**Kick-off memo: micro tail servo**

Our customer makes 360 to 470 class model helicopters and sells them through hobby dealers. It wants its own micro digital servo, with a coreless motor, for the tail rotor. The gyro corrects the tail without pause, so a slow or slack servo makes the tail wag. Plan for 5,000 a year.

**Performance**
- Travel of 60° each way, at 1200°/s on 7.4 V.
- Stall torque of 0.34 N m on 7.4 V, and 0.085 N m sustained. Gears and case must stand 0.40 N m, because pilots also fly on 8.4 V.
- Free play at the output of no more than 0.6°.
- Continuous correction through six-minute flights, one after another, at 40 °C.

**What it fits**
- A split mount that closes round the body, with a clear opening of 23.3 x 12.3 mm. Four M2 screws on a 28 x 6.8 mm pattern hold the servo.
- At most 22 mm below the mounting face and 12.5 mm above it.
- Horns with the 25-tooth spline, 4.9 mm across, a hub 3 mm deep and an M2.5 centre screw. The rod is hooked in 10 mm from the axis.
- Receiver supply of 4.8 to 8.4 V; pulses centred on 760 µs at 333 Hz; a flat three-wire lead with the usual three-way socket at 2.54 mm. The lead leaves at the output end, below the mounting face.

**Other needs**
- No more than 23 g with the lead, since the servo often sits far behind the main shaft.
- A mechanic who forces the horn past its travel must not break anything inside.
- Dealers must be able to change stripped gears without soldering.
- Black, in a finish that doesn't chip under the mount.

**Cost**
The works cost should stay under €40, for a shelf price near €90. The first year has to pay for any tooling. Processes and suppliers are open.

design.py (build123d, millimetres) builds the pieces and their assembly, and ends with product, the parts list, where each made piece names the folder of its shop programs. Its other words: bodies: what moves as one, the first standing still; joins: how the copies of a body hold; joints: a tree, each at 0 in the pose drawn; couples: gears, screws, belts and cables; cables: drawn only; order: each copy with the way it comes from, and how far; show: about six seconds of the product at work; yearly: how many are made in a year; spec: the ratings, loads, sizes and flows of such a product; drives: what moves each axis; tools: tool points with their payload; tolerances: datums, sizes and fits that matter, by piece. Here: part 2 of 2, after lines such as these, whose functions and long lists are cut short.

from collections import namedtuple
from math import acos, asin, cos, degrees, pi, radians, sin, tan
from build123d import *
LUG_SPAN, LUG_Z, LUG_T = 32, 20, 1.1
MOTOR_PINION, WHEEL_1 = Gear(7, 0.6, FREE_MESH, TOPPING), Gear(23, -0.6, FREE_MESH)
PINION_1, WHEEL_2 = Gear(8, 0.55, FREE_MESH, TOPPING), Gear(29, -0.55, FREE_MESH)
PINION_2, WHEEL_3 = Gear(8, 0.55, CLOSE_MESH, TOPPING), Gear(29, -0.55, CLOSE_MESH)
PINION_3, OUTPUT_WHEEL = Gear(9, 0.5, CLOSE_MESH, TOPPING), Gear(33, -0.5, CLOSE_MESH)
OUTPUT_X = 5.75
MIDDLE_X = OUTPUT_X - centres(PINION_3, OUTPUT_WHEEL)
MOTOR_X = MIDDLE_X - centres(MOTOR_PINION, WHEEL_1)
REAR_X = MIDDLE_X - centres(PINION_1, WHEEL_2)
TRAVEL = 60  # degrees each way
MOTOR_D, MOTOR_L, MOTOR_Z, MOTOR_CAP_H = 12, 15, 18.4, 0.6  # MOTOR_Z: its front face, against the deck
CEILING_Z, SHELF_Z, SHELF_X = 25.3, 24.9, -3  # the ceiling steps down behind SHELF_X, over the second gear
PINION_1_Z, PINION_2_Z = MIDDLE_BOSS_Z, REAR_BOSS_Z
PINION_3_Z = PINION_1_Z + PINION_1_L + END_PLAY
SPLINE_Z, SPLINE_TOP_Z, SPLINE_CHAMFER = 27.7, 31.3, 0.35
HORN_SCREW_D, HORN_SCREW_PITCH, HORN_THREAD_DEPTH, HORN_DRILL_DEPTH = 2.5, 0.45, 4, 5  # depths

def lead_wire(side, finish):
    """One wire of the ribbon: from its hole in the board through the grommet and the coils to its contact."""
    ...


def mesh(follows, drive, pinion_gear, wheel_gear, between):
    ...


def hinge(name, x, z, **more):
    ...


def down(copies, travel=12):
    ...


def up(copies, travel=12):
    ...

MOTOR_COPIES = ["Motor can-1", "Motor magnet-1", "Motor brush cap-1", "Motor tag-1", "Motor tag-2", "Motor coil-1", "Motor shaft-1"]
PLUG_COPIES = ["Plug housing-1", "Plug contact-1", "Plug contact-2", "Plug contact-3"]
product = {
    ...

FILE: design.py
    "bodies": {
        "case": ["Middle case-1"],
        # The inner rings are a slip fit, and turn with the gear by friction
        "output": ["Output gear-1", "Stop pin-1", "Thrust shim-1", "Upper bearing inner ring-1", "Lower bearing inner ring-1", "Potentiometer rotor-1"],
        "gear 3": ["Pinion 3-1", "Gear wheel 3-1"],
        "gear 2": ["Pinion 2-1", "Gear wheel 2-1"],
        "gear 1": ["Pinion 1-1", "Gear wheel 1-1"],
        "rotor": ["Motor shaft-1", "Motor coil-1", "Motor pinion-1"],
    },
    "joins": [
        ["Motor can-1", "Middle case-1", "glue"],
        ["Potentiometer-1", "Middle case-1", "glue"],
        ["Motor pinion-1", "Motor shaft-1", "press"],  # onto the knurl, until the ram meets the shaft's end
        *[[f"Pinion {k}-1", f"Gear wheel {k}-1", "press"] for k in (1, 2, 3)],
        ["Stop pin-1", "Output gear-1", "glue"],
        # The closed case also traps the gear pins between the floors of their seats
        ["Middle pin-1", "Middle case-1", "press"],
        ["Rear pin-1", "Middle case-1", "press"],
        ["Upper bearing outer ring-1", "Top case-1", "press"],
        ["Lower bearing outer ring-1", "Middle case-1", "press"],
        ["Potentiometer rotor-1", "Output gear-1", "press"],
        ["Insulator-1", "Bottom cup-1", "glue"],
        *[["Control board-1", copy, "solder"] for copy in ("Motor tag-1", "Motor tag-2", "Potentiometer-1")],
        ["Inspection seal-1", "Bottom cup-1", "glue"],
        ["Inspection seal-1", "Middle case-1", "glue"],
    ],
    "joints": [
        hinge("output", OUTPUT_X, CEILING_Z, range=[-TRAVEL, TRAVEL]),  # the controller's range; the stop pin meets its noses at STOP_ANGLE
        hinge("gear 3", MIDDLE_X, PINION_3_Z),
        hinge("gear 2", REAR_X, PINION_2_Z),
        hinge("gear 1", MIDDLE_X, PINION_1_Z),
        hinge("rotor", MOTOR_X, MOTOR_Z),
    ],
    "couples": [
        mesh("gear 3", "output", PINION_3, OUTPUT_WHEEL, ["Pinion 3-1", "Output gear-1"]),
        mesh("gear 2", "gear 3", PINION_2, WHEEL_3, ["Pinion 2-1", "Gear wheel 3-1"]),
        mesh("gear 1", "gear 2", PINION_1, WHEEL_2, ["Pinion 1-1", "Gear wheel 2-1"]),
        mesh("rotor", "gear 1", MOTOR_PINION, WHEEL_1, ["Motor pinion-1", "Gear wheel 1-1"]),
    ],
    # At 7.4 V: 3.3 mN m x 158 x 0.66 = 0.34 N m stalled, a quarter of it lasting; 31700 rpm / 158 = 60 degrees in 0.05 s
    "drives": [{"joint": "output", "by": ["Motor can-1", "Motor shaft-1"], "rated": 0.085, "peak": 0.34, "speed": 1200, "brake": False}],
    # The payload is the lasting pull on a 10 mm horn; the horn is an accessory, so the point lies on the spline
    "tools": [{"on": "Output gear-1", "at": [OUTPUT_X, 0, SPLINE_TOP_Z], "payload_kg": 0.85}],
    # Supply: 4.8 to 8.4 V, 1.7 A at stall, from the receiver by the red and brown wires to J1; cutting it stops the drive.
    # Logic: 4 V, 10 mA, from regulator U2, for controller U1, the gates and the potentiometer.
    # Command: 760 us pulse at 333 Hz, by the orange wire and R1 to U1.
    # Motor: H-bridge Q1 to Q4, 10 A, each switch on its own line of U1, the upper ones through Q5 and Q6 and the gate resistors R6 and R7; the tags are soldered in J2 and J3.
    #   Q2 and Q4 together brake it (1.7 A, none of it from the supply); U1 brakes before it reverses, and leaves 20 us between the switches of a leg.
    #   U1 also reads the supply, through a divider, and caps the motor's mean voltage where stall would pass 0.40 N m.
    # Potentiometer: 4 V, ground and wiper by its legs, soldered in J4; the wiper goes to U1's converter.
    "cables": [
        lead_wire(-1, "#6e2a2e plastic"),
        lead_wire(0, "#d8202c plastic"),
        lead_wire(1, "#f5802d plastic"),
    ],
    "order": [
        {"put": ["Middle case-1"]},
        down(["Middle pin-1", "Rear pin-1"], 6),  # on an anvil in the motor bore
        down(["Lower bearing outer ring-1", "Lower bearing inner ring-1"], 6),
        {"group": "motor", "steps": [{"put": MOTOR_COPIES}, down(["Motor pinion-1"], 3)]},
        up(["@motor"], 16),
        # Each wheel is pressed up to its pinion's shoulder; the lap then takes out the few microns by which press and quench have closed the bore
        {"group": "first gear", "steps": [{"put": ["Gear wheel 1-1"]}, down(["Pinion 1-1"], 3)]},
        down(["@first gear"], 9),
        {"group": "second gear", "steps": [{"put": ["Gear wheel 2-1"]}, down(["Pinion 2-1"], 3)]},
        down(["@second gear"], 8),
        {"group": "third gear", "steps": [{"put": ["Gear wheel 3-1"]}, down(["Pinion 3-1"], 3)]},
        down(["@third gear"], 8),
        {"group": "output gear", "steps": [{"put": ["Output gear-1"]}, up(["Stop pin-1"], 10)]},
        down(["@output gear"], 14),
        down(["Thrust shim-1"], 8),  # after the wheel's height and the upper bearing's depth are gauged from the joint faces
        {"group": "top", "steps": [{"put": ["Top case-1"]}, up(["Upper bearing outer ring-1", "Upper bearing inner ring-1"], 10)]},
        down(["@top"], 14),
        up(["Potentiometer-1", "Potentiometer rotor-1"]),  # it centres itself on the stub before its glue sets
        # The board comes with the lead soldered in and the grommet on that. It goes over tags and legs, which are soldered on its open side
        up(["Control board-1"], 5),
        up(["Grommet-1"], 2),
        {"group": "bottom", "steps": [{"put": ["Bottom cup-1"]}, down(["Insulator-1"], 9)]},
        up(["@bottom"], 8),
        down([f"Case screw-{k}" for k in (1, 2, 3, 4)], 22),
        {"put": ["Inspection seal-1"], "from": [-1, 0, 0], "travel": 6},
        down(PLUG_COPIES, 5),
    ],
    "show": [
        {"move": {"output": TRAVEL}, "seconds": 1.2},
        {"move": {"output": -TRAVEL}, "seconds": 2},
        {"move": {"output": 25}, "seconds": 0.9},
        {"move": {"output": -15}, "seconds": 0.6},
        {"move": {"output": 10}, "seconds": 0.5},
        {"move": {"output": 0}, "seconds": 0.6},
    ],
    "spec": {
        "size": [LUG_SPAN, None, SPLINE_TOP_Z], "grams": 20, "volts": 8.4, "watts": 14,
        "mates": [["Output gear-1", f"M{HORN_SCREW_D}"]],
        "loads": [{"joint": "output", "newton_metres": 0.4}],
    },
}
